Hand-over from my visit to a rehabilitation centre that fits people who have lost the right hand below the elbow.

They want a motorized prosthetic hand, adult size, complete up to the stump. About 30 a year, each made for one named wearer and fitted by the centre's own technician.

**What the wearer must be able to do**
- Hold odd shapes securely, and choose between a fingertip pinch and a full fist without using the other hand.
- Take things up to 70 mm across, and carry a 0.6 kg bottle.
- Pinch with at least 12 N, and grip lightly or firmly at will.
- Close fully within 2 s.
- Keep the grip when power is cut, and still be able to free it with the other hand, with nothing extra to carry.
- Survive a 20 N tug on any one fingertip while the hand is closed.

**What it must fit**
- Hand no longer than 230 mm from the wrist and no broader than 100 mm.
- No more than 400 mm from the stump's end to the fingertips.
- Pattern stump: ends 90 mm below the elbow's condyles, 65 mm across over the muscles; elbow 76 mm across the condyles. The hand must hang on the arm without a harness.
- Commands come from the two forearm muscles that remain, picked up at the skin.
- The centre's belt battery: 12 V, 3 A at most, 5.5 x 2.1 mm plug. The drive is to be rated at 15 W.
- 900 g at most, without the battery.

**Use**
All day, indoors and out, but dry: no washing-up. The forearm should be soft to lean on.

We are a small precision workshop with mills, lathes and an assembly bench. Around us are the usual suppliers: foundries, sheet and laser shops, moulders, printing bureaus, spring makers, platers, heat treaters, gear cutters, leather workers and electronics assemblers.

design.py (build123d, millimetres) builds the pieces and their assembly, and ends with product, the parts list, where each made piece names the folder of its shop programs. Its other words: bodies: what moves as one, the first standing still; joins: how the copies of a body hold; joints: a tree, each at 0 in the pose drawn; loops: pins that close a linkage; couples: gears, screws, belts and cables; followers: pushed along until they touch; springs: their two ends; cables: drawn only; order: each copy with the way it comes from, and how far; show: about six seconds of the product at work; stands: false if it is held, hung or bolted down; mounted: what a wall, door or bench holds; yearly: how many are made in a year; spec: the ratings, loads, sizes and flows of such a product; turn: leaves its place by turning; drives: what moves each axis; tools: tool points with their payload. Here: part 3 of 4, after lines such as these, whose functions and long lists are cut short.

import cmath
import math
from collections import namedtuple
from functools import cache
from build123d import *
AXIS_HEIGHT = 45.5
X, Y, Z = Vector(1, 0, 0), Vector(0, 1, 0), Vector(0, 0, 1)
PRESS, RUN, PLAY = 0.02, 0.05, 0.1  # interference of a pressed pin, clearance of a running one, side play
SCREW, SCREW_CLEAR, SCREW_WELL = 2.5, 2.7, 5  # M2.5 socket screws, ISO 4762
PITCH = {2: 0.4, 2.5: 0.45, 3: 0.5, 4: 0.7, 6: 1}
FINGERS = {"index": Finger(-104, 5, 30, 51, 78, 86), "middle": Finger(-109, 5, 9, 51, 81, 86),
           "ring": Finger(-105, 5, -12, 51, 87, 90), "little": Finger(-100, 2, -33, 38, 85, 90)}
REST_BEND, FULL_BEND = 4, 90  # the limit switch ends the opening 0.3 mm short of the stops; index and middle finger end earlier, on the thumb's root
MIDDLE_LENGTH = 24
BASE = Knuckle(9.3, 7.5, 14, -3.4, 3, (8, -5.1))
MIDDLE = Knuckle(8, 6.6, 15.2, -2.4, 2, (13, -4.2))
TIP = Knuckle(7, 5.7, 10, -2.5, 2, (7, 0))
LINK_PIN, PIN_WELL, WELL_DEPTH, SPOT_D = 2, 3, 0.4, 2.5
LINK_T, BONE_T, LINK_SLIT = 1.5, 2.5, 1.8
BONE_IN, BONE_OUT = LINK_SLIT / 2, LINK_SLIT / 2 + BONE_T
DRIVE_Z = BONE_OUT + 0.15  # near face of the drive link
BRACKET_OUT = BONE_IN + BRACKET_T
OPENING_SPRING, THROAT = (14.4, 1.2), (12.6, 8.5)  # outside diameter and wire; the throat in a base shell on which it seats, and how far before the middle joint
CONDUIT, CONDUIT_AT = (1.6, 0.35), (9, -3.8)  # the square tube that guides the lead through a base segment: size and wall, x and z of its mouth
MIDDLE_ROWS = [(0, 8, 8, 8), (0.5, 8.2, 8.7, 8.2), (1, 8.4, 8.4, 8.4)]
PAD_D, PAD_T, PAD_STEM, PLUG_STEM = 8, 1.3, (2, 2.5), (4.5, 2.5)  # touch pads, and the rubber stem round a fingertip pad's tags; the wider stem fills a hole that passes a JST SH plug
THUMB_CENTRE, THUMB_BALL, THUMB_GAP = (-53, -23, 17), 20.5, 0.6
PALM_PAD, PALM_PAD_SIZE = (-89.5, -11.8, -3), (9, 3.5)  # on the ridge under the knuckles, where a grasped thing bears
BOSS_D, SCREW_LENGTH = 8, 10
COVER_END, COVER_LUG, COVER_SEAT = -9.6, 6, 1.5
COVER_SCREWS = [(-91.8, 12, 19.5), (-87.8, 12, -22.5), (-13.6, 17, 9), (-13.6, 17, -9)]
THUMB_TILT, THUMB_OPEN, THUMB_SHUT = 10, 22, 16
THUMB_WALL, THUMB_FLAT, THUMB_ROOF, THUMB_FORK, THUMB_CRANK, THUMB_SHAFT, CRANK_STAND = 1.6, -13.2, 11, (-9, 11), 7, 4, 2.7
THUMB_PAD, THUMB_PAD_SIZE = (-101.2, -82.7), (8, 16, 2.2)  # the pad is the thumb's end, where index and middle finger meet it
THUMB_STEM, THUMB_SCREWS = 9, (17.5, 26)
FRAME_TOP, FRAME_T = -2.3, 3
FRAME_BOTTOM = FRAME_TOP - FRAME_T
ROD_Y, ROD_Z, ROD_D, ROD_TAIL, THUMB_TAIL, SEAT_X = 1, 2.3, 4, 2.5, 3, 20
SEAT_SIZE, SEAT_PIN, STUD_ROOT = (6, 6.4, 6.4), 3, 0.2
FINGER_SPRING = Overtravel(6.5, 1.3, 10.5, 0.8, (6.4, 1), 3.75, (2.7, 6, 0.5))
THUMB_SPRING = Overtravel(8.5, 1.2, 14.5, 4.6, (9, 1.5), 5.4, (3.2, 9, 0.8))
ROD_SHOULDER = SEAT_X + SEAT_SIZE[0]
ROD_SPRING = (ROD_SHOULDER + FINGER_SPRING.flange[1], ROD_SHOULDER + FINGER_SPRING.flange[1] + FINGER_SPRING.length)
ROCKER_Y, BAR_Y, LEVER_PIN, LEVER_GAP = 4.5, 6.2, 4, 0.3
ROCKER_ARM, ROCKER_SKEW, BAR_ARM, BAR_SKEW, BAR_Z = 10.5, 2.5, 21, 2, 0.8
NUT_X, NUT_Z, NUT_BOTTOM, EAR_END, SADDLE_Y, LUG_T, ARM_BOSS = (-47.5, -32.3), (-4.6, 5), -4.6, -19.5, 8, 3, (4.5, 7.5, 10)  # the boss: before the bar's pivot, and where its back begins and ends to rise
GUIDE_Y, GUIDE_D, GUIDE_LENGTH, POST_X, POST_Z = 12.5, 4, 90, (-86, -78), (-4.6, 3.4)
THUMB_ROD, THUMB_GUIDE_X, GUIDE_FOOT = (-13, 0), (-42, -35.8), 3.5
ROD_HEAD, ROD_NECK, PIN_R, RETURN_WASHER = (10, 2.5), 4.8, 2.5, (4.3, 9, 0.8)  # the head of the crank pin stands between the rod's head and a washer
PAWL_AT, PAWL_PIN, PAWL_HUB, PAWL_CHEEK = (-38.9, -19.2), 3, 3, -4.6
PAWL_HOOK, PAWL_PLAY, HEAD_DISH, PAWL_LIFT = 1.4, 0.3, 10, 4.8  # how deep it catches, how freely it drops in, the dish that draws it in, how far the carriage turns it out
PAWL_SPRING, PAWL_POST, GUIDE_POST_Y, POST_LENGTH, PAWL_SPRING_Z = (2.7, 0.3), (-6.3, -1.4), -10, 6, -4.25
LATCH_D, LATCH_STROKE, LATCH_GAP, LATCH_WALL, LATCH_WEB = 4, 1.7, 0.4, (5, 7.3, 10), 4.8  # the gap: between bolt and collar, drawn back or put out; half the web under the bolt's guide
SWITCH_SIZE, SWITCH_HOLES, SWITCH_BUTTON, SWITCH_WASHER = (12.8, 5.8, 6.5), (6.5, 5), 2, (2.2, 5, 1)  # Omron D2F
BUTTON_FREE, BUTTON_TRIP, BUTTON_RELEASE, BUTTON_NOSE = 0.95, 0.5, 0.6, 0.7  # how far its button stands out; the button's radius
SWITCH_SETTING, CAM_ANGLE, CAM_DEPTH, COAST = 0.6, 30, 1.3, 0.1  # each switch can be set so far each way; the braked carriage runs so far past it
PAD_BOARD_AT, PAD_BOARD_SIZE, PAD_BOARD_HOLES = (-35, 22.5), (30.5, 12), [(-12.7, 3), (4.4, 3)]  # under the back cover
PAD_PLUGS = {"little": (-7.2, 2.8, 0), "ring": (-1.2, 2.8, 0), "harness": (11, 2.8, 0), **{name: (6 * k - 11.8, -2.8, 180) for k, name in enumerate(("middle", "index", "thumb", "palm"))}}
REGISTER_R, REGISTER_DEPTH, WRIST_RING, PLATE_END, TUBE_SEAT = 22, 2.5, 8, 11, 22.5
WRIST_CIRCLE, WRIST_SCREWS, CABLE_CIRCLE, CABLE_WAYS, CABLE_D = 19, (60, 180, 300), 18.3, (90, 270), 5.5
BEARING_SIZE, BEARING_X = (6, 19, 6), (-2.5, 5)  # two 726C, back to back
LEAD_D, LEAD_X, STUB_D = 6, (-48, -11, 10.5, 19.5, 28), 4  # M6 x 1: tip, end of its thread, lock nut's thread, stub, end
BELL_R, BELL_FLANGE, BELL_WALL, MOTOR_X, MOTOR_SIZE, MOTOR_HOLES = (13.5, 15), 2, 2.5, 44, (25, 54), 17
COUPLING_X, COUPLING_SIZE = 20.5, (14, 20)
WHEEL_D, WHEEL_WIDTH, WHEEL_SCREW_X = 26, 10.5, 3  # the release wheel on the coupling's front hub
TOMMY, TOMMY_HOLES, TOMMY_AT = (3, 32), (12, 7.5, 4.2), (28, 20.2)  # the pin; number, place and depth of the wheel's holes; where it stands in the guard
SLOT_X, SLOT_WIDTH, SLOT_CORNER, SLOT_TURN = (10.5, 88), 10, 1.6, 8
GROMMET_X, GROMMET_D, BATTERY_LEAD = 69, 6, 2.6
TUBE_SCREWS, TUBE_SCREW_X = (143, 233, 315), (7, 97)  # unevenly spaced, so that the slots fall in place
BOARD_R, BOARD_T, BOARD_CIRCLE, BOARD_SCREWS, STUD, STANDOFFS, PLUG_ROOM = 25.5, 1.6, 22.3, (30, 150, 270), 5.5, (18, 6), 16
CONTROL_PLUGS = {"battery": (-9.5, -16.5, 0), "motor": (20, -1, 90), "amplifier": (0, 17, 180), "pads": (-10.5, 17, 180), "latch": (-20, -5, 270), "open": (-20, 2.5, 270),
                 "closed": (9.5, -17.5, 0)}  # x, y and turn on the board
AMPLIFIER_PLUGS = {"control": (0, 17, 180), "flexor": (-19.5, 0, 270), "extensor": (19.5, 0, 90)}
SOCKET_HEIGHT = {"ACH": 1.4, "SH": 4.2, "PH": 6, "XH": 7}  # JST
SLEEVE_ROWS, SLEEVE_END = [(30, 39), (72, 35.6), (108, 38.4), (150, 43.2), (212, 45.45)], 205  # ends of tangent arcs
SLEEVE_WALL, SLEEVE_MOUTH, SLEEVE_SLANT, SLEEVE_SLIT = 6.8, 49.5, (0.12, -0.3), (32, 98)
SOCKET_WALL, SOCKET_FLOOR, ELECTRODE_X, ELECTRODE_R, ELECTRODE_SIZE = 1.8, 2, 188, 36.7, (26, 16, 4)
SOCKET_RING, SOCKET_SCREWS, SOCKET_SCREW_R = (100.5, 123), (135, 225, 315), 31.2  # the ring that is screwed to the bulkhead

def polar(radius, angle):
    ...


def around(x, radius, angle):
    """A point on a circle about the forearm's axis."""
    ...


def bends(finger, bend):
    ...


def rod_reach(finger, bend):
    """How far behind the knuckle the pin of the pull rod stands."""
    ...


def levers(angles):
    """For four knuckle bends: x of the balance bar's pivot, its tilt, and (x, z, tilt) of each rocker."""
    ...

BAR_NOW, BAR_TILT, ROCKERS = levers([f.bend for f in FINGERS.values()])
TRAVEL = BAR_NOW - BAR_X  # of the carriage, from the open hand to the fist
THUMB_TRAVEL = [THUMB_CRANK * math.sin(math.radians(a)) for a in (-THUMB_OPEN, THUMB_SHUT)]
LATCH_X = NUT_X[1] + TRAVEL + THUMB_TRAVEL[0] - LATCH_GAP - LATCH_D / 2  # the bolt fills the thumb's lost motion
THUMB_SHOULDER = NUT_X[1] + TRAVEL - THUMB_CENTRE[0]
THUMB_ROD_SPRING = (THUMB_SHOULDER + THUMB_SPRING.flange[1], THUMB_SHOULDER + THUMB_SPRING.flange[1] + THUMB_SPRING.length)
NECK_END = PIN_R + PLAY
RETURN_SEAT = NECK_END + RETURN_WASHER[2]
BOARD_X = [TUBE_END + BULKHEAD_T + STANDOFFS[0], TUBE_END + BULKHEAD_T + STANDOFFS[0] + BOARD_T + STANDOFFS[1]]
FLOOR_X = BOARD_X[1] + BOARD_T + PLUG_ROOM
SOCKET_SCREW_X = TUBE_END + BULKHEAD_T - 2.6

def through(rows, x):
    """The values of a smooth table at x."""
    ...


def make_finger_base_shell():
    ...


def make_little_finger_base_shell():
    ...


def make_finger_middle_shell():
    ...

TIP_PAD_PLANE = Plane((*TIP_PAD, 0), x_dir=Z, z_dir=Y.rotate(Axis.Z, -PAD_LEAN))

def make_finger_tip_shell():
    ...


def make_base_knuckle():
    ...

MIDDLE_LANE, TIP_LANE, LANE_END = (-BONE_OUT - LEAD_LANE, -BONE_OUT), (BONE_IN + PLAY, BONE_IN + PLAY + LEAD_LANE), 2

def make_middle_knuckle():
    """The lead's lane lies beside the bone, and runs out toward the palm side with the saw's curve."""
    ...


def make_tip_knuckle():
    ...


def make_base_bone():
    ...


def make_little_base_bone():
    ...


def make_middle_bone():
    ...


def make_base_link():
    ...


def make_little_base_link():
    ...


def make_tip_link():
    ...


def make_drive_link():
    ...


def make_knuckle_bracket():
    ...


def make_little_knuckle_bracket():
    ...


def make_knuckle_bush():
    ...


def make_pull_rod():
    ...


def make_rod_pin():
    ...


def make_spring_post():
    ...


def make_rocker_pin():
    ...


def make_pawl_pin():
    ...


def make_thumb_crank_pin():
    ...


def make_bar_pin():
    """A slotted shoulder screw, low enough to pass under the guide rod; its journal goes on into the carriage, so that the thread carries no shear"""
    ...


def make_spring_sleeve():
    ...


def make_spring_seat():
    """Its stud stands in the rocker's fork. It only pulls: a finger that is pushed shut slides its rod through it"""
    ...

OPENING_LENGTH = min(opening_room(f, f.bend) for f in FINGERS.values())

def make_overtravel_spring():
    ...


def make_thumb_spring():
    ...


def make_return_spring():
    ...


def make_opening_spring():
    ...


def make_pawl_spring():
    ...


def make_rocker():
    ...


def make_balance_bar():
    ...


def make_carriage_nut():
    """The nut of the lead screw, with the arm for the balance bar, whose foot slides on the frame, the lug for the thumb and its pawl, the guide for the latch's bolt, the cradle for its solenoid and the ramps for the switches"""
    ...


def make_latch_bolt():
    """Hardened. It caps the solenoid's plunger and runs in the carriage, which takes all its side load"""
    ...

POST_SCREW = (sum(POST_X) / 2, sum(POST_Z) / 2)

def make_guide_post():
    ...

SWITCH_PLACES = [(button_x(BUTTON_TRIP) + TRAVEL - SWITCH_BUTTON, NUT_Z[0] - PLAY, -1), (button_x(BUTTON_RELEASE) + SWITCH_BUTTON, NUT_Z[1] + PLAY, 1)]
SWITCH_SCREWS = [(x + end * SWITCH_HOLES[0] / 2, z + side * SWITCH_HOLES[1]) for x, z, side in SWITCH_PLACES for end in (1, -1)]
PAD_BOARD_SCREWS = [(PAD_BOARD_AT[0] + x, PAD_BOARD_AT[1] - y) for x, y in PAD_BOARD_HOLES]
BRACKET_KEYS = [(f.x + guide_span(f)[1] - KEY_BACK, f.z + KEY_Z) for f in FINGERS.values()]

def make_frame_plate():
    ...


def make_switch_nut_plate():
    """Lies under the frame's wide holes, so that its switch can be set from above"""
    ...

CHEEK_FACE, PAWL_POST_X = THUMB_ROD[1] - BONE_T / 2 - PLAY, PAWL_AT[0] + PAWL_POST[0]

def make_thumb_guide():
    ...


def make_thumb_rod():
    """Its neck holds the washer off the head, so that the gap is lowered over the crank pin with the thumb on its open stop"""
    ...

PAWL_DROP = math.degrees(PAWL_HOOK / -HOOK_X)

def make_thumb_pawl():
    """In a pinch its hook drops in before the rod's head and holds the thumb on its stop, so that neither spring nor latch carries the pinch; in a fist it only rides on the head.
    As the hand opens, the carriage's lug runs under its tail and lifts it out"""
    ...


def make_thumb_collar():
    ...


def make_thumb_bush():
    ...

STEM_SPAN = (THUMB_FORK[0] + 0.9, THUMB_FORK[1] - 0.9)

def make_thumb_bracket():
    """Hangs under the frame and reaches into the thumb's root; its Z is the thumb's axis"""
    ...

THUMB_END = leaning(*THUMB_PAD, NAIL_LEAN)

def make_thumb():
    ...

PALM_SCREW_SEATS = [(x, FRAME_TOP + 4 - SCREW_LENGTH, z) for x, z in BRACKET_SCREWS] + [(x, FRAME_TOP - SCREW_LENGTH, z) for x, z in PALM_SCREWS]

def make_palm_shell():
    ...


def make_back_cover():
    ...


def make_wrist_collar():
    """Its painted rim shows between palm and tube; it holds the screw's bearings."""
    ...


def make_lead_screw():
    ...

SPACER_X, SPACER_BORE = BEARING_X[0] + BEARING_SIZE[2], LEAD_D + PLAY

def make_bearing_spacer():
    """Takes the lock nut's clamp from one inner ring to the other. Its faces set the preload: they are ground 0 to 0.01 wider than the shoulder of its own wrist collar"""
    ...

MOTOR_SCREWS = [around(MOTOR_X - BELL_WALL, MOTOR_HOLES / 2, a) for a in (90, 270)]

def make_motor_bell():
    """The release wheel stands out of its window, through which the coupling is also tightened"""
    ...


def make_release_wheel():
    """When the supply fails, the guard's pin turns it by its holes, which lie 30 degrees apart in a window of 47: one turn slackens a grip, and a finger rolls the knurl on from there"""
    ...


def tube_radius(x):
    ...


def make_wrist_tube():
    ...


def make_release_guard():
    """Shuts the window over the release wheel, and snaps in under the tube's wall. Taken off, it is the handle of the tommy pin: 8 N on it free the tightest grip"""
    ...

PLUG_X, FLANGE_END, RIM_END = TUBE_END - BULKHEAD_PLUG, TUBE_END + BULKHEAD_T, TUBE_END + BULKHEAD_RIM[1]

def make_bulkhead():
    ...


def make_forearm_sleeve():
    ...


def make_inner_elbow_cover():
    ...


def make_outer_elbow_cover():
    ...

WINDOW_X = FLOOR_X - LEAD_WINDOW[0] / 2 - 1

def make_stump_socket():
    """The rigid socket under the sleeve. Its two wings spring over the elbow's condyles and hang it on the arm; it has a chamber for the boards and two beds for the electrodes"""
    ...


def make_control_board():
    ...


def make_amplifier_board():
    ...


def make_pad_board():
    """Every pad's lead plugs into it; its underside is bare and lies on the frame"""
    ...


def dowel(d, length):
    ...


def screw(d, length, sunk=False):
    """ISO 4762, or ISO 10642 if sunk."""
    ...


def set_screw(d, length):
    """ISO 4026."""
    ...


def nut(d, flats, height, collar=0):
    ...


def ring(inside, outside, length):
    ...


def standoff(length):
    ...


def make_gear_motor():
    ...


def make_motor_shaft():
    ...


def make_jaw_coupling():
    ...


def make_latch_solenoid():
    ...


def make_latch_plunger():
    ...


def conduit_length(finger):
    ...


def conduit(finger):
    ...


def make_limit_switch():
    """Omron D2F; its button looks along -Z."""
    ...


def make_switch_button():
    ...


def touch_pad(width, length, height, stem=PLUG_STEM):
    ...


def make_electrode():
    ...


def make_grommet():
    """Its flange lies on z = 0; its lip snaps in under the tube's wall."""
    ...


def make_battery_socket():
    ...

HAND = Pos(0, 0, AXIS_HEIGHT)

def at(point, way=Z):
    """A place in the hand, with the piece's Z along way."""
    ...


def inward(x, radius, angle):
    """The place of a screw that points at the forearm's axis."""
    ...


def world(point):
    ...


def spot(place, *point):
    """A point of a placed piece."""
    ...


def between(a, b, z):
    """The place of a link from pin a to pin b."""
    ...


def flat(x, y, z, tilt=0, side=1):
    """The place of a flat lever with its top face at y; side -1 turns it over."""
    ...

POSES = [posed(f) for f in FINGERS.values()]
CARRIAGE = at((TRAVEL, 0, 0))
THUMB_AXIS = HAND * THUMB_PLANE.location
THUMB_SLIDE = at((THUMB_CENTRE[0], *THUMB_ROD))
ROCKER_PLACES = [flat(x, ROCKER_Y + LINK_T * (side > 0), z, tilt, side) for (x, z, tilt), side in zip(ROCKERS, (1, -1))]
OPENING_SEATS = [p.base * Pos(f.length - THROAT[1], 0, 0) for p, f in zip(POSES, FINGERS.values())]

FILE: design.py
CONDUIT_PLACE = Pos(CONDUIT_AT[0], BASE.floor + CONDUIT[0] / 2, CONDUIT_AT[1])
PAWL = at((*PAWL_AT, THUMB_ROD[1]))
PAWL_SPRING_ENDS = [(PAWL_POST_X, y, PAWL_SPRING_Z) for y in (PAWL_AT[1] + PAWL_POST[1] + LINK_PIN / 2, GUIDE_POST_Y - LINK_PIN / 2)]
TUBE = HAND * Rot(-SLOT_TURN, 0, 0)
SWITCH_TOP = FRAME_TOP + SWITCH_SIZE[1]
SWITCHES = [at((x, SWITCH_TOP, z)) * turn for (x, z, _), turn in zip(SWITCH_PLACES, (Rot(180, 0, 0), Rot(0, 0, 180)))]
BUTTON_STANDS = (BUTTON_TRIP, PLAY)
BUTTONS = [place * Pos(SWITCH_BUTTON, SWITCH_SIZE[1] / 2, -stand) for place, stand in zip(SWITCHES, BUTTON_STANDS)]
LATCH = CARRIAGE * Pos(LATCH_X, THUMB_ROD[0], LATCH_WALL[2])
BOARDS = [HAND * Plane((BOARD_X[0] + BOARD_T, 0, 0), x_dir=-Y, z_dir=-X).location, HAND * Plane((BOARD_X[1], 0, 0), x_dir=Y, z_dir=X).location,
          flat(PAD_BOARD_AT[0], FRAME_TOP, PAD_BOARD_AT[1], side=-1)]
ALONG_X = Rot(0, 90, 0)
PLUG_AT = Vector(104, 44, 5 - AXIS_HEIGHT)

if __name__ == "__main__":
    base_shell_long, base_knuckle, middle_knuckle, tip_knuckle = make_finger_base_shell(), make_base_knuckle(), make_middle_knuckle(), make_tip_knuckle()
    middle_shell, tip_shell, long_bone, middle_bone = make_finger_middle_shell(), make_finger_tip_shell(), make_base_bone(), make_middle_bone()
    long_link, tip_link, drive_link, long_bracket = make_base_link(), make_tip_link(), make_drive_link(), make_knuckle_bracket()
    knuckle_bush, pull_rod, rod_pin, seat, spring = make_knuckle_bush(), make_pull_rod(), make_rod_pin(), make_spring_seat(), make_overtravel_spring()
    rocker, rocker_pin, spring_post, opening, thumb_bush = make_rocker(), make_rocker_pin(), make_spring_post(), make_opening_spring(), make_thumb_bush()
    switch, button, nut_plate, electrode, pad = make_limit_switch(), make_switch_button(), make_switch_nut_plate(), make_electrode(), touch_pad(PAD_D, PAD_D, PAD_T, PAD_STEM)
    sleeve, rod_washer, rod_nut, long_conduit = make_spring_sleeve(), ring(*FINGER_SPRING.washer), nut(ROD_TAIL, 5, 2), conduit(FINGERS["index"])
    pins = {size: dowel(*size) for size in ((2, 4), (2, 5), (2, 6), (2, 10), (2, 12), (2, 14), (3, 14))}
    long_screw, frame_screw, short_screw, sunk_screw = screw(SCREW, SCREW_LENGTH), screw(SCREW, 8), screw(SCREW, 6), screw(3, 6, True)
    tube_screw, socket_screw, board_screw, small_screw, switch_washer = screw(SCREW, 6, True), screw(3, 10, True), screw(3, 5), screw(2, 4), ring(*SWITCH_WASHER)
    wrist_screw, switch_screw, tall_standoff, low_standoff = screw(3, 20), screw(2, 12), standoff(STANDOFFS[0]), standoff(STANDOFFS[1])
    cable_sleeve = ring(CABLE_D - 0.5, CABLE_D - RUN, REGISTER_DEPTH + PLATE_END + BELL_FLANGE + 0.5)
    inner_ring, outer_ring = ring(BEARING_SIZE[0], 10.2, BEARING_SIZE[2]), ring(10.8, BEARING_SIZE[1], BEARING_SIZE[2])
    assembly = Compound(children=[
        HAND * make_palm_shell(),  # Palm shell-1
        HAND * make_back_cover(),  # Back cover-1
        HAND * make_thumb(),  # Thumb-1
        *[p.base * base_shell_long for p in POSES[:3]],  # Finger base shell
        POSES[3].base * make_little_finger_base_shell(),  # Little finger base shell-1
        *[p.middle * middle_shell for p in POSES],  # Finger middle shell
        *[p.tip * tip_shell for p in POSES],  # Finger tip shell
        *[p.base * base_knuckle for p in POSES],  # Base knuckle
        *[p.middle * middle_knuckle for p in POSES],  # Middle knuckle
        *[p.tip * tip_knuckle for p in POSES],  # Tip knuckle
        *[p.base * Pos(0, 0, BONE_IN) * long_bone for p in POSES[:3]],  # Base bone
        POSES[3].base * Pos(0, 0, BONE_IN) * make_little_base_bone(),  # Little base bone-1
        *[p.middle * Pos(0, 0, -BONE_OUT) * middle_bone for p in POSES],  # Middle bone
        *[between(p.anchor, p.middle_pin, -LINK_T / 2) * long_link for p in POSES[:3]],  # Base link
        between(POSES[3].anchor, POSES[3].middle_pin, -LINK_T / 2) * make_little_base_link(),  # Little base link-1
        *[between(p.tip_anchor, p.tip_pin, -LINK_T / 2) * tip_link for p in POSES],  # Tip link
        *[between(p.crank, spot(p.rod, 0, 0, 0), DRIVE_Z) * drive_link for p in POSES],  # Drive link
        *[p.root * long_bracket for p in POSES[:3]],  # Knuckle bracket
        POSES[3].root * make_little_knuckle_bracket(),  # Little knuckle bracket-1
        *[p.root * Pos(0, 0, -BRACKET_OUT) * knuckle_bush for p in POSES],  # Knuckle bush
        *[p.base * Pos(0, 0, -7) * pins[3, 14] for p in POSES],  # Knuckle pin
        *[p.middle * Pos(0, 0, -6) * pins[2, 12] for p in POSES],  # Middle joint pin
        *[p.tip * Pos(0, 0, -5) * pins[2, 10] for p in POSES],  # End joint pin
        *[Pos(p.anchor) * Pos(0, 0, -BRACKET_OUT) * pins[2, 6] for p in POSES],  # Base anchor pin
        *[Pos(p.tip_anchor) * Pos(0, 0, BONE_OUT - 4) * pins[2, 4] for p in POSES],  # Tip anchor pin
        *[Pos(p.crank) * Pos(0, 0, BONE_IN) * pins[2, 4] for p in POSES],  # Crank pin
        *[Pos(p.middle_pin) * Pos(0, 0, -5) * pins[2, 10] for p in POSES],  # Middle link pin
        *[Pos(p.tip_pin) * Pos(0, 0, -LINK_T / 2) * pins[2, 5] for p in POSES],  # Tip link pin
        *[p.base * Pos(*BASE.cross, -7) * pins[2, 14] for p in POSES],  # Base shell pin
        *[p.middle * Pos(*MIDDLE.cross, -6) * pins[2, 12] for p in POSES],  # Middle shell pin
        *[p.tip * Pos(*TIP.cross, -7) * pins[2, 14] for p in POSES],  # Tip shell pin
        *[seat_place * Pos(-OPENING_LENGTH, 0, 0) * ALONG_X * opening for seat_place in OPENING_SEATS],  # Opening spring
        *[p.base * CONDUIT_PLACE * long_conduit for p in POSES[:3]],  # Lead conduit
        POSES[3].base * CONDUIT_PLACE * conduit(FINGERS["little"]),  # Little lead conduit-1
        *[p.rod * pull_rod for p in POSES],  # Pull rod
        *[p.rod * Pos(0, 0, DRIVE_Z + LINK_T + PLAY - ROD_Z) * rod_pin for p in POSES],  # Rod pin
        *[p.rod * Pos(SEAT_X + SEAT_SIZE[0] / 2, 0, 0) * Rot(-90, 0, 0) * seat for p in POSES],  # Spring seat
        *[p.rod * Pos(ROD_SHOULDER, 0, 0) * ALONG_X * sleeve for p in POSES],  # Spring sleeve
        *[p.rod * Pos(ROD_SPRING[0], 0, 0) * ALONG_X * spring for p in POSES],  # Overtravel spring
        *[p.rod * Pos(ROD_SPRING[1], 0, 0) * ALONG_X * rod_washer for p in POSES],  # Rod washer
        *[p.rod * Pos(ROD_SPRING[1] + FINGER_SPRING.washer[2], 0, 0) * ALONG_X * rod_nut for p in POSES],  # Rod nut with thread lock

        *[p.tip * TIP_PAD_PLANE.location * pad for p in POSES],  # Touch pad
        HAND * THUMB_END.location * touch_pad(*THUMB_PAD_SIZE),  # Thumb pad-1
        at(PALM_PAD, -Y) * touch_pad(PALM_PAD_SIZE[0], *PALM_PAD_SIZE),  # Palm pad-1
        flat(0, FRAME_TOP, 0) * make_frame_plate(),  # Frame plate-1
        *[at((x, FRAME_BOTTOM, z), Y) * pins[2, 5] for x, z in BRACKET_KEYS],  # Bracket dowel
        *[place * rocker for place in ROCKER_PLACES],  # Rocker
        *[at((x, ROCKER_Y - RUN, z), -Y) * rocker_pin for x, z, _ in ROCKERS],  # Rocker pin
        flat(BAR_NOW, BAR_Y + BONE_T, BAR_Z, BAR_TILT) * make_balance_bar(),  # Balance bar-1
        at((BAR_NOW, BAR_Y + BONE_T + PLAY, BAR_Z), Y) * make_bar_pin(),  # Bar pin-1
        CARRIAGE * make_carriage_nut(),  # Carriage nut-1
        HAND * make_guide_post(),  # Guide post-1
        at((POST_X[0], GUIDE_Y, 0), X) * dowel(GUIDE_D, GUIDE_LENGTH),  # Guide rod-1
        HAND * make_thumb_guide(),  # Thumb guide-1
        THUMB_SLIDE * make_thumb_rod(),  # Thumb rod-1
        THUMB_SLIDE * Pos(THUMB_SHOULDER, 0, 0) * ALONG_X * make_thumb_collar(),  # Thumb collar-1
        THUMB_SLIDE * Pos(THUMB_ROD_SPRING[0], 0, 0) * ALONG_X * make_thumb_spring(),  # Thumb spring-1
        THUMB_SLIDE * Pos(THUMB_ROD_SPRING[1], 0, 0) * ALONG_X * ring(*THUMB_SPRING.washer),  # Large washer-1
        THUMB_SLIDE * Pos(THUMB_ROD_SPRING[1] + THUMB_SPRING.washer[2], 0, 0) * ALONG_X * nut(THUMB_TAIL, 5.5, 1.5),  # Thumb nut with thread lock-1
        THUMB_SLIDE * Pos(NECK_END, 0, 0) * ALONG_X * ring(*RETURN_WASHER),  # Plain washer-1
        THUMB_SLIDE * Pos(RETURN_SEAT, 0, 0) * ALONG_X * make_return_spring(),  # Return spring-1
        PAWL * Pos(0, 0, -BONE_T / 2) * make_thumb_pawl(),  # Thumb pawl-1
        PAWL * Pos(0, 0, BONE_T / 2 + PLAY) * make_pawl_pin(),  # Pawl pin-1
        PAWL * Pos(*PAWL_POST, BONE_T / 2 - POST_LENGTH) * Rot(180, 0, 0) * spring_post,  # Spring post-1
        at((PAWL_POST_X - 0.5, GUIDE_POST_Y, PAWL_SPRING_Z), -X) * spring_post,  # Spring post-2
        at(PAWL_SPRING_ENDS[0], Y) * make_pawl_spring(),  # Pawl spring-1
        THUMB_AXIS * make_thumb_bracket(),  # Thumb bracket-1
        *[THUMB_AXIS * Pos(0, 0, z) * Rot(turn, 0, 0) * thumb_bush for z, turn in zip(STEM_SPAN, (180, 0))],  # Thumb bush
        THUMB_AXIS * Pos(0, 0, THUMB_FLAT) * dowel(THUMB_SHAFT, 28),  # Thumb shaft-1
        THUMB_AXIS * Pos(0, THUMB_CRANK, THUMB_FLAT) * Rot(180, 0, 0) * make_thumb_crank_pin(),  # Thumb crank pin-1
        LATCH * make_latch_solenoid(),  # Latch solenoid-1
        LATCH * make_latch_plunger(),  # Latch plunger-1
        LATCH * make_latch_bolt(),  # Latch bolt-1
        *[place * switch for place in SWITCHES],  # Limit switch
        *[place * button for place in BUTTONS],  # Switch button
        *[at((x, SWITCH_TOP, z), Y) * switch_washer for x, z in SWITCH_SCREWS],  # Switch washer
        *[at((x, SWITCH_TOP + SWITCH_WASHER[2], z), Y) * switch_screw for x, z in SWITCH_SCREWS],  # Switch screw
        *[flat(x, FRAME_BOTTOM, z + side * SWITCH_HOLES[1]) * nut_plate for x, z, side in SWITCH_PLACES],  # Switch nut plate
        BOARDS[2] * make_pad_board(),  # Pad board-1
        *[at((x, FRAME_TOP + BOARD_T, z), Y) * small_screw for x, z in PAD_BOARD_SCREWS],  # Pad board screw
        *[at(p, -Y) * long_screw for p in PALM_SCREW_SEATS],  # Palm screw
        *[at(Vector(p) + Y * COVER_SEAT, Y) * short_screw for p in COVER_SCREWS],  # Cover screw
        *[at((THUMB_CENTRE[0], FRAME_TOP, z), Y) * frame_screw for z in THUMB_SCREWS],  # Frame screw
        at((POST_SCREW[0], FRAME_BOTTOM, POST_SCREW[1]), -Y) * frame_screw,  # Frame screw-3
        HAND * make_wrist_collar(),  # Wrist collar-1
        HAND * make_lead_screw(),  # Lead screw-1
        *[at((x, 0, 0), X) * inner_ring for x in BEARING_X],  # Bearing inner ring
        *[at((x, 0, 0), X) * outer_ring for x in BEARING_X],  # Bearing outer ring
        at((SPACER_X, 0, 0), X) * make_bearing_spacer(),  # Bearing spacer-1
        at((BEARING_X[1] + BEARING_SIZE[2], 0, 0), X) * nut(LEAD_D, 10, 5.2, 1.8),  # Lock nut-1
        at((COUPLING_X, 0, 0)) * make_jaw_coupling(),  # Jaw coupling-1
        at((COUPLING_X, 0, 0)) * make_release_wheel(),  # Release wheel-1
        inward(COUPLING_X + WHEEL_SCREW_X, COUPLING_SIZE[0] / 2 + 5, 180) * set_screw(3, 5),  # Set screw-1
        HAND * make_motor_bell(),  # Motor bell-1
        at((MOTOR_X, 0, 0)) * make_gear_motor(),  # Gear motor-1
        at((MOTOR_X, 0, 0)) * make_motor_shaft(),  # Motor shaft-1
        *[at(p, -X) * sunk_screw for p in MOTOR_SCREWS],  # Motor screw
        *[at(around(PLATE_END + BELL_FLANGE, WRIST_CIRCLE, a), X) * wrist_screw for a in WRIST_SCREWS],  # Wrist screw
        TUBE * make_wrist_tube(),  # Wrist tube-1
        TUBE * make_release_guard(),  # Release guard-1
        TUBE * Pos(*TOMMY_AT, 0) * ALONG_X * dowel(*TOMMY),  # Tommy pin-1
        *[inward(TUBE_SCREW_X[0], tube_radius(TUBE_SCREW_X[0]) - PLAY, a) * tube_screw for a in TUBE_SCREWS],  # Tube screw
        *[inward(TUBE_SCREW_X[1], tube_radius(TUBE_SCREW_X[1]), a) * board_screw for a in TUBE_SCREWS],  # Bulkhead screw
        at(around(GROMMET_X, tube_radius(GROMMET_X), 270), -Z) * make_grommet(),  # Grommet-1
        *[at(around(-REGISTER_DEPTH, CABLE_CIRCLE, a), X) * cable_sleeve for a in CABLE_WAYS],  # Cable sleeve
        HAND * make_bulkhead(),  # Bulkhead-1
        *[at(around(FLANGE_END, BOARD_CIRCLE, a), X) * tall_standoff for a in BOARD_SCREWS],  # Standoff
        *[at(around(BOARD_X[0] + BOARD_T, BOARD_CIRCLE, a), X) * low_standoff for a in BOARD_SCREWS],  # Short standoff
        BOARDS[0] * make_control_board(),  # Control board-1
        BOARDS[1] * make_amplifier_board(),  # Amplifier board-1
        *[at(around(BOARD_X[1] + BOARD_T, BOARD_CIRCLE, a), X) * board_screw for a in BOARD_SCREWS],  # Board screw
        HAND * make_stump_socket(),  # Stump socket-1
        *[inward(SOCKET_SCREW_X, SOCKET_SCREW_R, a) * socket_screw for a in SOCKET_SCREWS],  # Socket screw
        *[HAND * Plane((ELECTRODE_X, side * ELECTRODE_R, 0), x_dir=X, z_dir=-Y * side).location * electrode for side in (-1, 1)],  # Electrode
        HAND * make_forearm_sleeve(),  # Forearm sleeve-1
        HAND * make_inner_elbow_cover(),  # Inner elbow cover-1
        HAND * make_outer_elbow_cover(),  # Outer elbow cover-1
        at(PLUG_AT, X) * make_battery_socket(),  # Battery socket-1
    ])


# ---- The product

def copies(name, count, first=1):
    return [f"{name}-{k}" for k in range(first, first + count)]


def heading(place, *way):
    """A direction of a placed piece."""
    return [round(b - a, 4) for a, b in zip(spot(place, 0, 0, 0), spot(place, *way))]


def put(names, way=Z, travel=20):
    return {"put": [names] if isinstance(names, str) else names, "from": [round(v, 4) for v in way], "travel": travel}


def first(name):
    return {"put": [name]}


def group(name, *steps):
    return {"group": name, "steps": list(steps)}


def joint(name, kind, on, moves, point, axis, limits=None, **more):
    return {"name": name, "type": kind, "on": on, "moves": moves, "at": list(point), "axis": [round(v, 4) for v in axis], **({"range": [round(v, 2) for v in limits]} if limits else {}), **more}


def cable(d, finish, *stops):
    """stops: (body, point); the cable runs smoothly through them."""
    points = [Vector(p) for _, p in stops]
    ways = [((p - points[max(k - 1, 0)]) / max((p - points[max(k - 1, 0)]).length, 1e-6) + (q - p) / max((q - p).length, 1e-6)).normalized()
            for k, (p, q) in enumerate(zip(points, points[1:] + points[-1:]))]
    return {"d": d, "finish": finish, "through": [[body, list(p), [round(v, 3) for v in way]] for (body, p), way in zip(stops, ways)]}


def fixed(*points):
    return [("frame", world(p)) for p in points]


def plug(name, board=0, pin=0):
    """The end of a cable, which comes straight down into its plug on a board; pin: how far from the plug's middle."""
    x, y, turn = (CONTROL_PLUGS, AMPLIFIER_PLUGS, PAD_PLUGS)[board][name]
    top = BOARD_T + SOCKET_HEIGHT["XH" if name in ("battery", "motor") else "PH" if board == 1 or name == "amplifier" else "ACH" if name == "latch" else "SH"]
    return [("frame", spot(BOARDS[board] * Pos(x, y) * Rot(0, 0, turn), pin, 0, top + rise)) for rise in (3.5, 0)]


def to_control_board(name, angle, x, radius, pin=0):
    """From the bulkhead's bore, round a loop that lets the board be plugged before it is screwed down."""
    sweep = (math.degrees(math.atan2(*CONTROL_PLUGS[name][1::-1])) - angle - 200) % 360 + 200
    steps = round(sweep / 60)
    return [*fixed(around(107, 14.5, angle), *(around(x, radius, angle + sweep * k / steps) for k in range(1, steps))), *plug(name, 0, pin)]


def electrode_lead(name, angle):
    """A whole turn lies in the chamber, so that the lead is plugged, and the gain set, with the socket drawn back."""
    groove = [around(x, through(SLEEVE_ROWS, x)[0] - SLEEVE_WALL - 1.4, angle) for x in (FLOOR_X + 2, FLOOR_X + 12, ELECTRODE_X - ELECTRODE_SIZE[0] / 2)]
    return cable(1.6, "grey plastic", *plug(name, 1)[::-1], *fixed(*(around(WINDOW_X + 1.5, 24 + k / 2, angle + 45 * k) for k in range(1, 8)), around(WINDOW_X, 31, angle - 3), *groove))


def finger_lead(f, p, base, middle, tip):
    """From the pad to the palm. It lies in one loose turn round each of the two outer joint pins, which winds up and lets go like a clock spring and pays nothing out,
    runs through the conduit, and passes behind the knuckle pin: the pins keep it out of every crease. A drop of silicone holds it at each end of the conduit and on the middle knuckle's ramp."""
    turn = lambda x, angles, lane: [(x + a, b, lane[0] + (lane[1] - lane[0]) * share) for (a, b), share in ((polar(TURN_R, angle), 0.25 + 0.5 * (angle - TURN_START) / 360) for angle in angles)]
    inner, outer, mouth = [TURN_START + 60 * k for k in range(4)], [TURN_START + 60 * k for k in range(4, 7)], (CONDUIT_AT[0], BASE.floor + CONDUIT[0] / 2, CONDUIT_AT[1])
    over = lambda points: [(x, -y, z) for x, y, z in points]
    on_base = [*BASE_LEAD, mouth, (mouth[0] + 1.5, *mouth[1:]), *((f.length - THROAT[1] - back, *mouth[1:]) for back in (1.5, 0)), *turn(f.length, inner, MIDDLE_LANE[::-1])]
    on_middle = [*turn(0, outer, MIDDLE_LANE[::-1]), *MIDDLE_LEAD, *over(turn(MIDDLE_LENGTH, inner, TIP_LANE))]
    on_tip = [*over(turn(0, outer[1:], TIP_LANE)), *TIP_LEAD]
    return [(tip, spot(p.tip * TIP_PAD_PLANE.location, 0, 0, -PAD_STEM[1])),
            *((body, spot(place, *point)) for body, place, points in ((tip, p.tip, on_tip), (middle, p.middle, on_middle), (base, p.base, on_base)) for point in points[::-1]),
            *(("frame", spot(p.root, *point)) for point in KNUCKLE_LEAD)]


def finger(k, name):
    """Bodies, joints, joins, lead and order of assembly of one finger."""
    f, p, n = FINGERS[name], POSES[k], k + 1
    shell, bone, long_link, carrier, guide = (f"Little {piece.lower()}-1" if name == "little" else f"{piece}-{n}" for piece in ("Finger base shell", "Base bone", "Base link", "Knuckle bracket", "Lead conduit"))
    c = lambda piece: f"{piece}-{n}"
    base, middle, tip, pull, sleeve, slide = (f"{name} {part}" for part in ("base", "middle", "tip", "rod", "sleeve", "seat"))
    now, most = bends(f, f.bend), bends(f, f.most)
    origin = lambda place: spot(place, 0, 0, 0)
    stroke = [rod_reach(f, a) - rod_reach(f, f.bend) for a in (0, f.most)]
    seat_at = spot(p.rod, SEAT_X + SEAT_SIZE[0] / 2, ROCKER_Y + LINK_T / 2 - ROD_Y, 0)
    along = lambda place: heading(place, 1, 0, 0)
    return {
        "bodies": {base: [shell, bone, guide, *map(c, ("Base knuckle", "Knuckle pin", "Crank pin", "Tip anchor pin", "Base shell pin", "Opening spring"))],
                   middle: [*map(c, ("Finger middle shell", "Middle knuckle", "Middle bone", "Middle joint pin", "Middle link pin", "Middle shell pin"))],
                   tip: [*map(c, ("Finger tip shell", "Tip knuckle", "End joint pin", "Tip link pin", "Touch pad", "Tip shell pin"))],
                   f"{name} base link": [long_link], f"{name} tip link": [c("Tip link")], f"{name} drive link": [c("Drive link")],
                   pull: [*map(c, ("Pull rod", "Rod pin", "Rod washer", "Rod nut with thread lock", "Overtravel spring"))], sleeve: [c("Spring sleeve")], slide: [c("Spring seat")]},
        "joins": [*([c(a), b, "press"] for a, b in (("Knuckle bush", carrier), ("Base anchor pin", carrier), ("Knuckle pin", bone), ("Crank pin", bone), ("Tip anchor pin", bone))),
                  *([c(a), c(b), "press"] for a, b in (("Knuckle pin", "Base knuckle"), ("Base shell pin", "Base knuckle"), ("Middle joint pin", "Middle knuckle"), ("Middle joint pin", "Middle bone"),
                                                       ("Middle link pin", "Middle knuckle"), ("End joint pin", "Tip knuckle"), ("Tip link pin", "Tip knuckle"), ("Rod pin", "Pull rod"),
                                                       ("Middle shell pin", "Middle knuckle"), ("Tip shell pin", "Tip knuckle"))),
                  [c("Touch pad"), c("Finger tip shell"), "glue"], [guide, c("Base knuckle"), "glue"]],
        "joints": [joint(f"{name} knuckle", "hinge", "frame", base, origin(p.root), Z, (-now[0], most[0] - now[0])),
                   joint(f"{name} middle joint", "hinge", base, middle, origin(p.middle), Z, (-now[1], most[1] - now[1])),
                   joint(f"{name} end joint", "hinge", middle, tip, origin(p.tip), Z, (-now[2], most[2] - now[2])),
                   joint(f"{name} base link", "hinge", "frame", f"{name} base link", p.anchor, Z),
                   joint(f"{name} tip link", "hinge", base, f"{name} tip link", p.tip_anchor, Z),
                   joint(f"{name} rod", "slide", "frame", pull, origin(p.rod), X, stroke),
                   joint(f"{name} drive link", "hinge", pull, f"{name} drive link", spot(p.rod, 0, 0, DRIVE_Z + LINK_T / 2 - ROD_Z), Z),
                   joint(f"{name} overtravel", "slide", pull, sleeve, spot(p.rod, ROD_SPRING[0], 0, 0), X, (0, FINGER_SPRING.give)),
                   joint(f"{name} slip", "slide", sleeve, slide, spot(p.rod, SEAT_X + SEAT_SIZE[0] / 2, 0, 0), X, (stroke[0] - stroke[1], 0))],
        "loops": [{"between": [f"{name} base link", middle], "at": p.middle_pin, "axis": list(Z)}, {"between": [f"{name} tip link", tip], "at": p.tip_pin, "axis": list(Z)},
                  {"between": [f"{name} drive link", base], "at": spot(Pos(p.crank), 0, 0, DRIVE_Z + LINK_T / 2), "axis": list(Z)},
                  {"between": [ROCKER_NAMES[k // 2], slide], "type": "slot", "at": seat_at, "axis": list(Y), "along": heading(ROCKER_PLACES[k // 2], 0, 1, 0)}],
        "followers": [{"joint": f"{name} overtravel", "between": [c("Spring sleeve"), c("Pull rod")], "toward": -1}, {"joint": f"{name} slip", "between": [c("Spring seat"), c("Spring sleeve")], "toward": 1}],
        "springs": [{"copy": c("Overtravel spring"), "from": [sleeve, spot(p.rod, ROD_SPRING[0], 0, 0)], "to": [pull, spot(p.rod, ROD_SPRING[1], 0, 0)]},
                    {"copy": c("Opening spring"), "from": [base, origin(OPENING_SEATS[k])], "to": [f"{name} base link", spot(OPENING_SEATS[k], -OPENING_LENGTH, 0, 0)]}],
        "cables": [cable(LEAD_WIRE, "red plastic", *finger_lead(f, p, base, middle, tip), *fixed(*PALM_LEADS[name], *BOARD_WAY), *plug(name, 2))],
        # The lead's free end goes out along the finger as it is built, each turn laid on a slave pin that the joint pin pushes out, and through the stem's hole; there it is soldered to the pad's tags.
        "order": [group(f"{name} bone", first(bone), put([c("Crank pin"), c("Tip anchor pin")]), put(c("Drive link"))),
                  group(f"{name} knuckle", first(c("Base knuckle")), put(guide, heading(p.base, 0, 1, 0))),
                  group(f"{name} finger", first(carrier), put([c("Knuckle bush"), c("Base anchor pin")]), put(c("Pull rod"), X, 40), put(long_link), put(f"@{name} bone"), put(c("Rod pin")),
                        put(f"@{name} knuckle", heading(p.base, 0, -1, 0)), put(c("Knuckle pin")), put(c("Opening spring"), along(p.base), 30), put(shell, along(p.base), 70), put(c("Base shell pin")),
                        {"put": [c("Tip link")], "path": [[0, 0, -LINK_T], heading(p.middle, 30, 0, 0)]}, put(c("Middle bone"), along(p.middle)),
                        put(c("Middle knuckle"), heading(p.middle, 0, -1, 0)), put([c("Middle joint pin"), c("Middle link pin")]), put(c("Finger middle shell"), along(p.middle), 35), put(c("Middle shell pin")),
                        put(c("Tip knuckle"), along(p.middle)), put([c("End joint pin"), c("Tip link pin")]), put(c("Finger tip shell"), along(p.tip), 12), put(c("Tip shell pin")),
                        put(c("Touch pad"), heading(p.tip * TIP_PAD_PLANE.location, 0, 0, 1), 5),
                        *(put(c(piece), X, 30) for piece in ("Spring seat", "Spring sleeve", "Overtravel spring", "Rod washer", "Rod nut with thread lock")))]}


def made(folder, material, finish=None, **more):
    return {"folder": folder, "material": material, **({"finish": finish} if finish else {}), **more}


def thread(male, d, start, end):
    return {"male": male, "d": d, "pitch": PITCH[d], "from": [round(v, 3) for v in start], "to": [round(v, 3) for v in end]}


def hard_pin(d, length):
    return {"bought": f"hardened stainless dowel pin ISO 8734 {d} m6 x {length}, C1", "material": "stainless steel 420", "grams": round(0.0061 * d * d * length, 2)}


def spacer(length):
    return {"bought": f"hexagon standoff M3 x {length}, male and female", "material": "aluminium", "grams": round(0.06 * length, 1),
            "threads": [thread(True, 3, (0, 0, 0), (0, 0, -STUD)), thread(False, 3, (0, 0, length), (0, 0, length - 4.5))]}


def knuckles(index, middle, ring, little):
    angles = (index, middle, ring, little)
    return {"grip": round(levers(angles)[0] - BAR_NOW, 2), **{f"{name} knuckle": a - f.bend for (name, f), a in list(zip(FINGERS.items(), angles))[:3]}}


OCHRE, CAST, DURAL, STRIP = "#e2a548 paint", "aluminium A356", "aluminium 7075-T6", "stainless spring steel 301"
ALLOY, BRONZE, STEEL = "aluminium 6061-T6", "phosphor bronze", "alloy steel 42CrMo4"
BLACK, BEARING = "blackened steel", "angular contact ball bearing 726C, 6 x 19 x 6, universally matched, light preload"
MOTOR = "DC gear motor 25 mm, 12 V 15 W, 27:1, 330 rpm, 0.35 N m, with suppression capacitor"
SOLENOID, SWITCH = "tubular push solenoid 10 x 12, conical pole, 12 V 9.6 ohm, 15 W at 10 % duty, 2.9 N at 1.7 mm, spring return", "Omron D2F-01 micro switch 30 V 0.1 A"
ROCKER_NAMES = ("index rocker", "ring rocker")

# Each pair or bundle of wires is one cable, which ends at the middle of its tags or pins
# The ways of the pad leads, in the coordinates of each segment and then of the palm
LEAD_WIRE, TURN_R, TURN_START = 0.6, 2.05, -90  # a high-flex pair; its turn round a joint pin, which opens to a radius of 2.6
TIP_LEAD = [(3, 2.9, 1.9), (6, 4.3, 1.2), (9, 4.5, 0.4), (11.4, 3.2, 0), (13.2, 1.9, 0)]
MIDDLE_LEAD = [(2.2, -1.95, -4.3), (5.5, -1.5, -4.2), (11.5, 0.5, -4.1), (15, 3, -3.6), (17.2, 3.7, -1.8), (19.8, 3.1, 0.7)]
BASE_LEAD, KNUCKLE_LEAD = [(0.6, -2.4, 0), (3.8, -2.6, -0.3), (6.2, -2.6, -2.6)], [(0.6, 2.4, 0), (7, 2.3, 0), (14.5, 2.2, 0)]
OVER_BRACKETS = [(-88.5, 6.8, -2), (-88.5, 6.8, 8), (-84.5, 6, 16), (-78, 1.2, 20.5)]  # the free bow in the palm takes the 3.5 mm that a knuckle draws
PALM_LEADS = {"index": [(-86, 6.8, 28.5), (-83, 5.5, 25), (-78, 1.2, 23)], "middle": [(-90, 7.3, 10.5), *OVER_BRACKETS[2:]], "ring": [(-87, 7.2, -9), *OVER_BRACKETS],
              "little": [(-82.5, 5.6, -31), (-81.5, 6.5, -20), (-85.5, 6.8, -10), *OVER_BRACKETS]}
BOARD_WAY = [(-66, 1, 21.8), (-54, 1.2, 21.8), (-50.5, 5.5, 22.3)]
THUMB_LEAD = [(-94, -78.6), (-88, -75), (-78.2, -69.5), (-66.3, -58.2), (-57.3, -47.2)], [(-5, -12, 6), (-6, -2, 10.4), (-3, 7, 10.55), (-4, 13.5, 10.55)]

DIGITS = [finger(k, name) for k, name in enumerate(FINGERS)]
each = lambda key: [item for digit in DIGITS for item in digit[key]]
on_axis = lambda x, y=0, z=0: world((x, y, z))
THUMB_WAY = Vector(heading(THUMB_AXIS, 0, 0, 1))

product = {
    "name": "Motorized prosthetic hand",
    "yearly": 30,
    "pieces": {
        "Palm shell": made("palm_shell", CAST, OCHRE), "Back cover": made("back_cover", CAST, OCHRE), "Thumb": made("thumb", CAST, OCHRE),
        "Finger base shell": made("finger_base_shell", ALLOY, OCHRE), "Little finger base shell": made("little_finger_base_shell", ALLOY, OCHRE),
        "Finger middle shell": made("finger_middle_shell", CAST, OCHRE), "Finger tip shell": made("finger_tip_shell", CAST, OCHRE),
        "Base knuckle": made("base_knuckle", ALLOY, "aluminium"), "Middle knuckle": made("middle_knuckle", ALLOY, "aluminium"), "Tip knuckle": made("tip_knuckle", CAST, "aluminium"),
        "Base bone": made("base_bone", STRIP), "Little base bone": made("little_base_bone", STRIP), "Middle bone": made("middle_bone", STRIP),
        "Base link": made("base_link", STRIP), "Little base link": made("little_base_link", STRIP), "Tip link": made("tip_link", STRIP), "Drive link": made("drive_link", STRIP),
        "Knuckle bracket": made("knuckle_bracket", DURAL), "Little knuckle bracket": made("little_knuckle_bracket", DURAL), "Knuckle bush": made("knuckle_bush", BRONZE),
        "Pull rod": made("pull_rod", STEEL, BLACK), "Rod pin": made("rod_pin", STEEL, BLACK), "Spring seat": made("spring_seat", STEEL, BLACK), "Overtravel spring": made("overtravel_spring", "spring steel"),
        "Spring sleeve": made("spring_sleeve", STEEL, BLACK), "Thumb spring": made("thumb_spring", "spring steel"), "Thumb crank pin": made("thumb_crank_pin", STEEL, BLACK),
        "Frame plate": made("frame_plate", DURAL), "Rocker": made("rocker", STRIP), "Rocker pin": made("rocker_pin", STEEL, BLACK), "Spring post": made("spring_post", STEEL, BLACK),
        "Opening spring": made("opening_spring", "spring steel"), "Balance bar": made("balance_bar", STRIP), "Bar pin": made("bar_pin", STEEL, BLACK),
        "Carriage nut": made("carriage_nut", BRONZE, threads=[thread(False, LEAD_D, *((x, 0, 0) for x in NUT_X))]), "Guide post": made("guide_post", ALLOY), "Thumb guide": made("thumb_guide", DURAL), "Thumb rod": made("thumb_rod", STEEL, BLACK),
        "Thumb collar": made("thumb_collar", STEEL, BLACK), "Return spring": made("return_spring", "spring steel"), "Thumb bracket": made("thumb_bracket", DURAL), "Thumb bush": made("thumb_bush", BRONZE),
        "Thumb pawl": made("thumb_pawl", STRIP), "Pawl pin": made("pawl_pin", STEEL, BLACK), "Pawl spring": made("pawl_spring", "spring steel"), "Latch bolt": made("latch_bolt", STEEL, BLACK),
        "Wrist collar": made("wrist_collar", ALLOY, OCHRE), "Release wheel": made("release_wheel", ALLOY), "Release guard": made("release_guard", "PA12", "grey plastic"),
        "Lead screw": made("lead_screw", STEEL, BLACK, threads=[thread(True, LEAD_D, (a, 0, 0), (b, 0, 0)) for a, b in (LEAD_X[:2], LEAD_X[2:4])]), "Motor bell": made("motor_bell", ALLOY, "black paint"),
        "Wrist tube": made("wrist_tube", ALLOY, "polished aluminium", inside="black paint"), "Bulkhead": made("bulkhead", ALLOY),
        "Stump socket": made("stump_socket", "PA12", "#3a2c1e plastic"), "Forearm sleeve": made("forearm_sleeve", "foam", "#c99b55 plastic"),
        "Inner elbow cover": made("inner_elbow_cover", "foam", "#c99b55 plastic"), "Outer elbow cover": made("outer_elbow_cover", "foam", "#c99b55 plastic"),
        "Control board": made("control_board", "FR4"), "Amplifier board": made("amplifier_board", "FR4"), "Pad board": made("pad_board", "FR4"), "Switch nut plate": made("switch_nut_plate", "stainless steel 304"),
        "Bearing spacer": made("bearing_spacer", STEEL, BLACK),
        **{name: hard_pin(*size) for name, size in (
            ("Knuckle pin", (3, 14)), ("Middle joint pin", (2, 12)), ("End joint pin", (2, 10)), ("Base anchor pin", (2, 6)), ("Tip anchor pin", (2, 4)), ("Crank pin", (2, 4)), ("Middle link pin", (2, 10)),
            ("Tip link pin", (2, 5)), ("Thumb shaft", (4, 28)), ("Tommy pin", TOMMY))},
        **{name: {"bought": f"brass square tube 1.6 x 1.6 x 0.35, {conduit_length(FINGERS[digit])} long", "material": "brass", "grams": round(0.015 * conduit_length(FINGERS[digit]), 2)}
           for name, digit in (("Lead conduit", "index"), ("Little lead conduit", "little"))},
        "Base shell pin": {"bought": "ISO2338 2x14"}, "Middle shell pin": {"bought": "ISO2338 2x12"}, "Tip shell pin": {"bought": "ISO2338 2x14"}, "Bracket dowel": {"bought": "ISO2338 2x5"},
        "Guide rod": {"bought": "hardened and ground shaft 4 h6 x 90", "material": "hardened shaft steel", "grams": 8.9},
        # Every screw and nut is set with medium thread lock, and the lead screw, the guides and the pivots are greased.
        "Rod nut with thread lock": {"bought": "ISO4032 M2.5"}, "Thumb nut with thread lock": {"bought": "ISO4035 M3"}, "Lock nut": {"bought": "ISO7040 M6"}, "Set screw": {"bought": "ISO4026 M3x5"},
        "Rod washer": {"bought": "ISO7089 M2.5"}, "Plain washer": {"bought": "ISO7089 M4"}, "Large washer": {"bought": "large washer ISO 7093 M3", "material": "steel", "grams": 0.35},
        "Switch washer": {"bought": "thick washer 2.2 x 5 x 1, zinc plated", "material": "steel", "finish": "zinc steel", "grams": 0.12},
        "Palm screw": {"bought": "ISO4762 M2.5x10"}, "Cover screw": {"bought": "ISO4762 M2.5x6"}, "Frame screw": {"bought": "ISO4762 M2.5x8"}, "Switch screw": {"bought": "ISO4762 M2x12"},
        "Pad board screw": {"bought": "ISO4762 M2x4"},
        "Wrist screw": {"bought": "ISO4762 M3x20"}, "Board screw": {"bought": "ISO4762 M3x5"}, "Tube screw": {"bought": "ISO10642 M2.5x6"}, "Bulkhead screw": {"bought": "ISO4762 M3x5"},
        "Motor screw": {"bought": "ISO10642 M3x6"}, "Socket screw": {"bought": "ISO10642 M3x10"},
        "Bearing inner ring": {"bought": BEARING, "material": "bearing steel 100Cr6", "grams": 2.5}, "Bearing outer ring": {"bought": BEARING, "material": "bearing steel 100Cr6", "grams": 5.3},
        "Standoff": spacer(STANDOFFS[0]), "Short standoff": spacer(STANDOFFS[1]),
        "Gear motor": {"bought": MOTOR, "material": "steel", "finish": BLACK, "grams": 98, "threads": [thread(False, 3, (0, p.Y, p.Z), (5, p.Y, p.Z)) for p in MOTOR_SCREWS]},
        "Motor shaft": {"bought": MOTOR, "material": "steel", "grams": 2},
        "Jaw coupling": {"bought": "elastic jaw coupling 14 x 20, bores 4 and 4, clamp hubs, 0.7 N m", "material": "aluminium", "grams": 7},
        "Latch solenoid": {"bought": SOLENOID, "material": "steel", "grams": 6},  # with its armature; the plunger is the push pin alone
        "Latch plunger": {"bought": SOLENOID, "material": "steel", "grams": 0.3},
        "Limit switch": {"bought": SWITCH, "material": "PBT", "finish": "black plastic", "grams": 0.5}, "Switch button": {"bought": SWITCH, "material": "PBT", "finish": "red plastic", "grams": 0.02},
        **{name: {"bought": f"conductive rubber pressure sensor {size} mm, 5 V, with {ends}", "material": "rubber", "finish": "#d9a04a rubber", "grams": grams}
           for name, size, ends, grams in (("Touch pad", "8", "two solder tags", 0.1), ("Thumb pad", "8 x 16", "lead and plug", 0.3), ("Palm pad", "9", "lead and plug", 0.2))},
        "Electrode": {"bought": "surface EMG electrode with three stainless contacts, 26 x 16", "material": "stainless steel", "grams": 4},

        "Grommet": {"bought": "rubber strain-relief grommet for a 6 mm hole", "material": "rubber", "finish": "black rubber", "grams": 0.2},
        "Cable sleeve": {"bought": "silicone sleeving 5.5 x 5", "material": "silicone", "finish": "black rubber", "grams": 0.1},
        "Battery socket": {"bought": "in-line DC socket 5.5 x 2.1, 12 V 3 A", "material": "PVC", "finish": "black plastic", "grams": 4}},
    "bodies": {
        "frame": ["Palm shell-1"], **{name: pieces for digit in DIGITS for name, pieces in digit["bodies"].items()},
        "screw": ["Lead screw-1", *copies("Bearing inner ring", 2), "Bearing spacer-1", "Lock nut-1", "Jaw coupling-1", "Release wheel-1", "Set screw-1", "Motor shaft-1"],
        "carriage": ["Carriage nut-1", "Bar pin-1", "Latch solenoid-1"],
        "balance bar": ["Balance bar-1", *copies("Rocker pin", 2)], **{name: [f"Rocker-{n}"] for n, name in enumerate(ROCKER_NAMES, 1)},
        "thumb": ["Thumb-1", "Thumb shaft-1", "Thumb crank pin-1", "Thumb pad-1"], "thumb rod": ["Thumb rod-1", "Plain washer-1", "Return spring-1", "Thumb spring-1", "Large washer-1", "Thumb nut with thread lock-1"],
        "thumb collar": ["Thumb collar-1"], "pawl": ["Thumb pawl-1", "Spring post-1"], "plunger": ["Latch plunger-1", "Latch bolt-1"], "closed button": ["Switch button-1"], "open button": ["Switch button-2"]},
    "joins": [*each("joins"), *([a, b, "press"] for a, b in (
        ("Thumb bush-1", "Thumb bracket-1"), ("Thumb bush-2", "Thumb bracket-1"), ("Thumb shaft-1", "Thumb-1"), ("Thumb crank pin-1", "Thumb-1"), ("Guide rod-1", "Wrist collar-1"),
        ("Pawl pin-1", "Thumb guide-1"), ("Spring post-1", "Thumb pawl-1"), ("Spring post-2", "Thumb guide-1"),
        ("Rocker pin-1", "Balance bar-1"), ("Rocker pin-2", "Balance bar-1"), *((name, "Wrist collar-1") for name in copies("Bearing outer ring", 2)),
        *((name, "Frame plate-1") for name in copies("Bracket dowel", 4)))),
        ["Jaw coupling-1", "Lead screw-1", "clamp"], ["Jaw coupling-1", "Motor shaft-1", "clamp"],
        *([a, b, "glue"] for a, b in (("Thumb pad-1", "Thumb-1"), ("Palm pad-1", "Palm shell-1"), ("Electrode-1", "Stump socket-1"), ("Electrode-2", "Stump socket-1"),
                                      ("Forearm sleeve-1", "Stump socket-1"), ("Inner elbow cover-1", "Stump socket-1"), ("Outer elbow cover-1", "Stump socket-1"), ("Latch solenoid-1", "Carriage nut-1"), ("Cable sleeve-1", "Wrist collar-1"), ("Cable sleeve-2", "Wrist collar-1"),
                                      ("Latch bolt-1", "Latch plunger-1"), ("Tommy pin-1", "Release guard-1"))),
        ["Grommet-1", "Wrist tube-1", "snap"], ["Release guard-1", "Wrist tube-1", "snap"]],
    "joints": [joint("grip", "slide", "frame", "carriage", on_axis(NUT_X[0] + TRAVEL), X, (-TRAVEL - COAST, COAST)),
               joint("lead screw", "hinge", "frame", "screw", on_axis(sum(BEARING_X) / 2 + BEARING_SIZE[2] / 2), X),
               joint("balance bar", "hinge", "carriage", "balance bar", on_axis(BAR_NOW, BAR_Y + BONE_T / 2, BAR_Z), Y),
               *(joint(name, "hinge", "balance bar", name, on_axis(x, ROCKER_Y + LINK_T / 2, z), Y) for name, (x, z, _) in zip(ROCKER_NAMES, ROCKERS)),
               *each("joints"),
               joint("thumb", "hinge", "frame", "thumb", world(THUMB_CENTRE), -THUMB_WAY, (-THUMB_OPEN, THUMB_SHUT)),
               joint("thumb rod", "slide", "frame", "thumb rod", spot(THUMB_SLIDE, 0, 0, 0), X, THUMB_TRAVEL),
               joint("thumb overtravel", "slide", "thumb rod", "thumb collar", spot(THUMB_SLIDE, THUMB_SHOULDER, 0, 0), X, (0, THUMB_SPRING.give)),
               joint("thumb pawl", "hinge", "frame", "pawl", spot(PAWL, 0, 0, 0), Z, (-PAWL_DROP, PAWL_LIFT)),
               joint("latch", "slide", "carriage", "plunger", spot(LATCH, 0, 0, 0), -Z, (0, LATCH_STROKE), after=knuckles(*[REST_BEND] * 4)),
               *(joint(f"{name} switch", "slide", "frame", f"{name} button", spot(place, 0, 0, 0), heading(place, 0, 0, -1), (BUTTON_STANDS[1] - stand, BUTTON_FREE - stand))
                 for name, place, stand in zip(("closed", "open"), BUTTONS, BUTTON_STANDS))],
    "loops": each("loops"),
    "couples": [{"follows": "lead screw", "drive": "grip", "ratio": -360 / PITCH[LEAD_D], "between": ["Lead screw-1", "Carriage nut-1"]}],
    "followers": [*each("followers"), {"joint": "thumb rod", "between": ["Thumb collar-1", "Carriage nut-1", "Latch bolt-1"], "toward": -1},
                  {"joint": "thumb overtravel", "between": ["Thumb collar-1", "Thumb rod-1", "Latch bolt-1"], "toward": -1},
                  {"joint": "thumb", "between": ["Thumb crank pin-1", "Thumb rod-1"], "toward": -1},
                  {"joint": "thumb pawl", "between": ["Thumb pawl-1", "Thumb rod-1", "Carriage nut-1"], "toward": -1},
                  *({"joint": f"{name} switch", "between": [f"Switch button-{n}", "Carriage nut-1"], "toward": 1} for n, name in enumerate(("closed", "open"), 1))],
    "springs": [*each("springs"),
                {"copy": "Thumb spring-1", "from": ["thumb collar", spot(THUMB_SLIDE, THUMB_ROD_SPRING[0], 0, 0)], "to": ["thumb rod", spot(THUMB_SLIDE, THUMB_ROD_SPRING[1], 0, 0)]},
                {"copy": "Pawl spring-1", "from": ["pawl", world(PAWL_SPRING_ENDS[0])], "to": ["frame", world(PAWL_SPRING_ENDS[1])]},
                {"copy": "Return spring-1", "from": ["thumb rod", spot(THUMB_SLIDE, RETURN_SEAT, 0, 0)], "to": ["frame", on_axis(THUMB_GUIDE_X[0], *THUMB_ROD)]}],
    # 0.35 N m on the greased M6 x 1 screw, at 19 % efficiency with its guide, gives 420 N at the nut, and 740 N at the bridge's current limit; the screw locks itself.
    # In a pinch the thumb is on its stop before the fingers reach its pad, and its pawl drops in before they press. Ring and little finger run on to their stops, then the springs yield 0.8 mm,
    # and the motor runs into its limit: the thumb's spring takes 74 N, each finger's rod up to 165 N, and index and middle finger together press on the thumb with 15 N.
    # A gripping finger bears a pull of 30 N on its tip; links, studs and levers yield from 50 N.
    # The latch solenoid, less its return spring, starts its stroke with 2.5 N on the 0.1 s pulse that throws the bolt, and with 0.2 N on the 1.5 W that it bears for good.
    # It is thrown with the hand open, where the bolt meets nothing.
    "drives": [{"joint": "grip", "by": ["Gear motor-1", "Motor shaft-1"], "rated": 420, "peak": 740, "speed": 5.5},
               {"joint": "latch", "by": ["Latch solenoid-1", "Latch plunger-1"], "rated": 0.2, "peak": 2.5, "speed": 50}],
    "tools": [{"on": "Finger middle shell-2", "at": spot(POSES[1].middle, MIDDLE_LENGTH / 2, MIDDLE_ROWS[1][2], 0), "payload_kg": 0.6}],
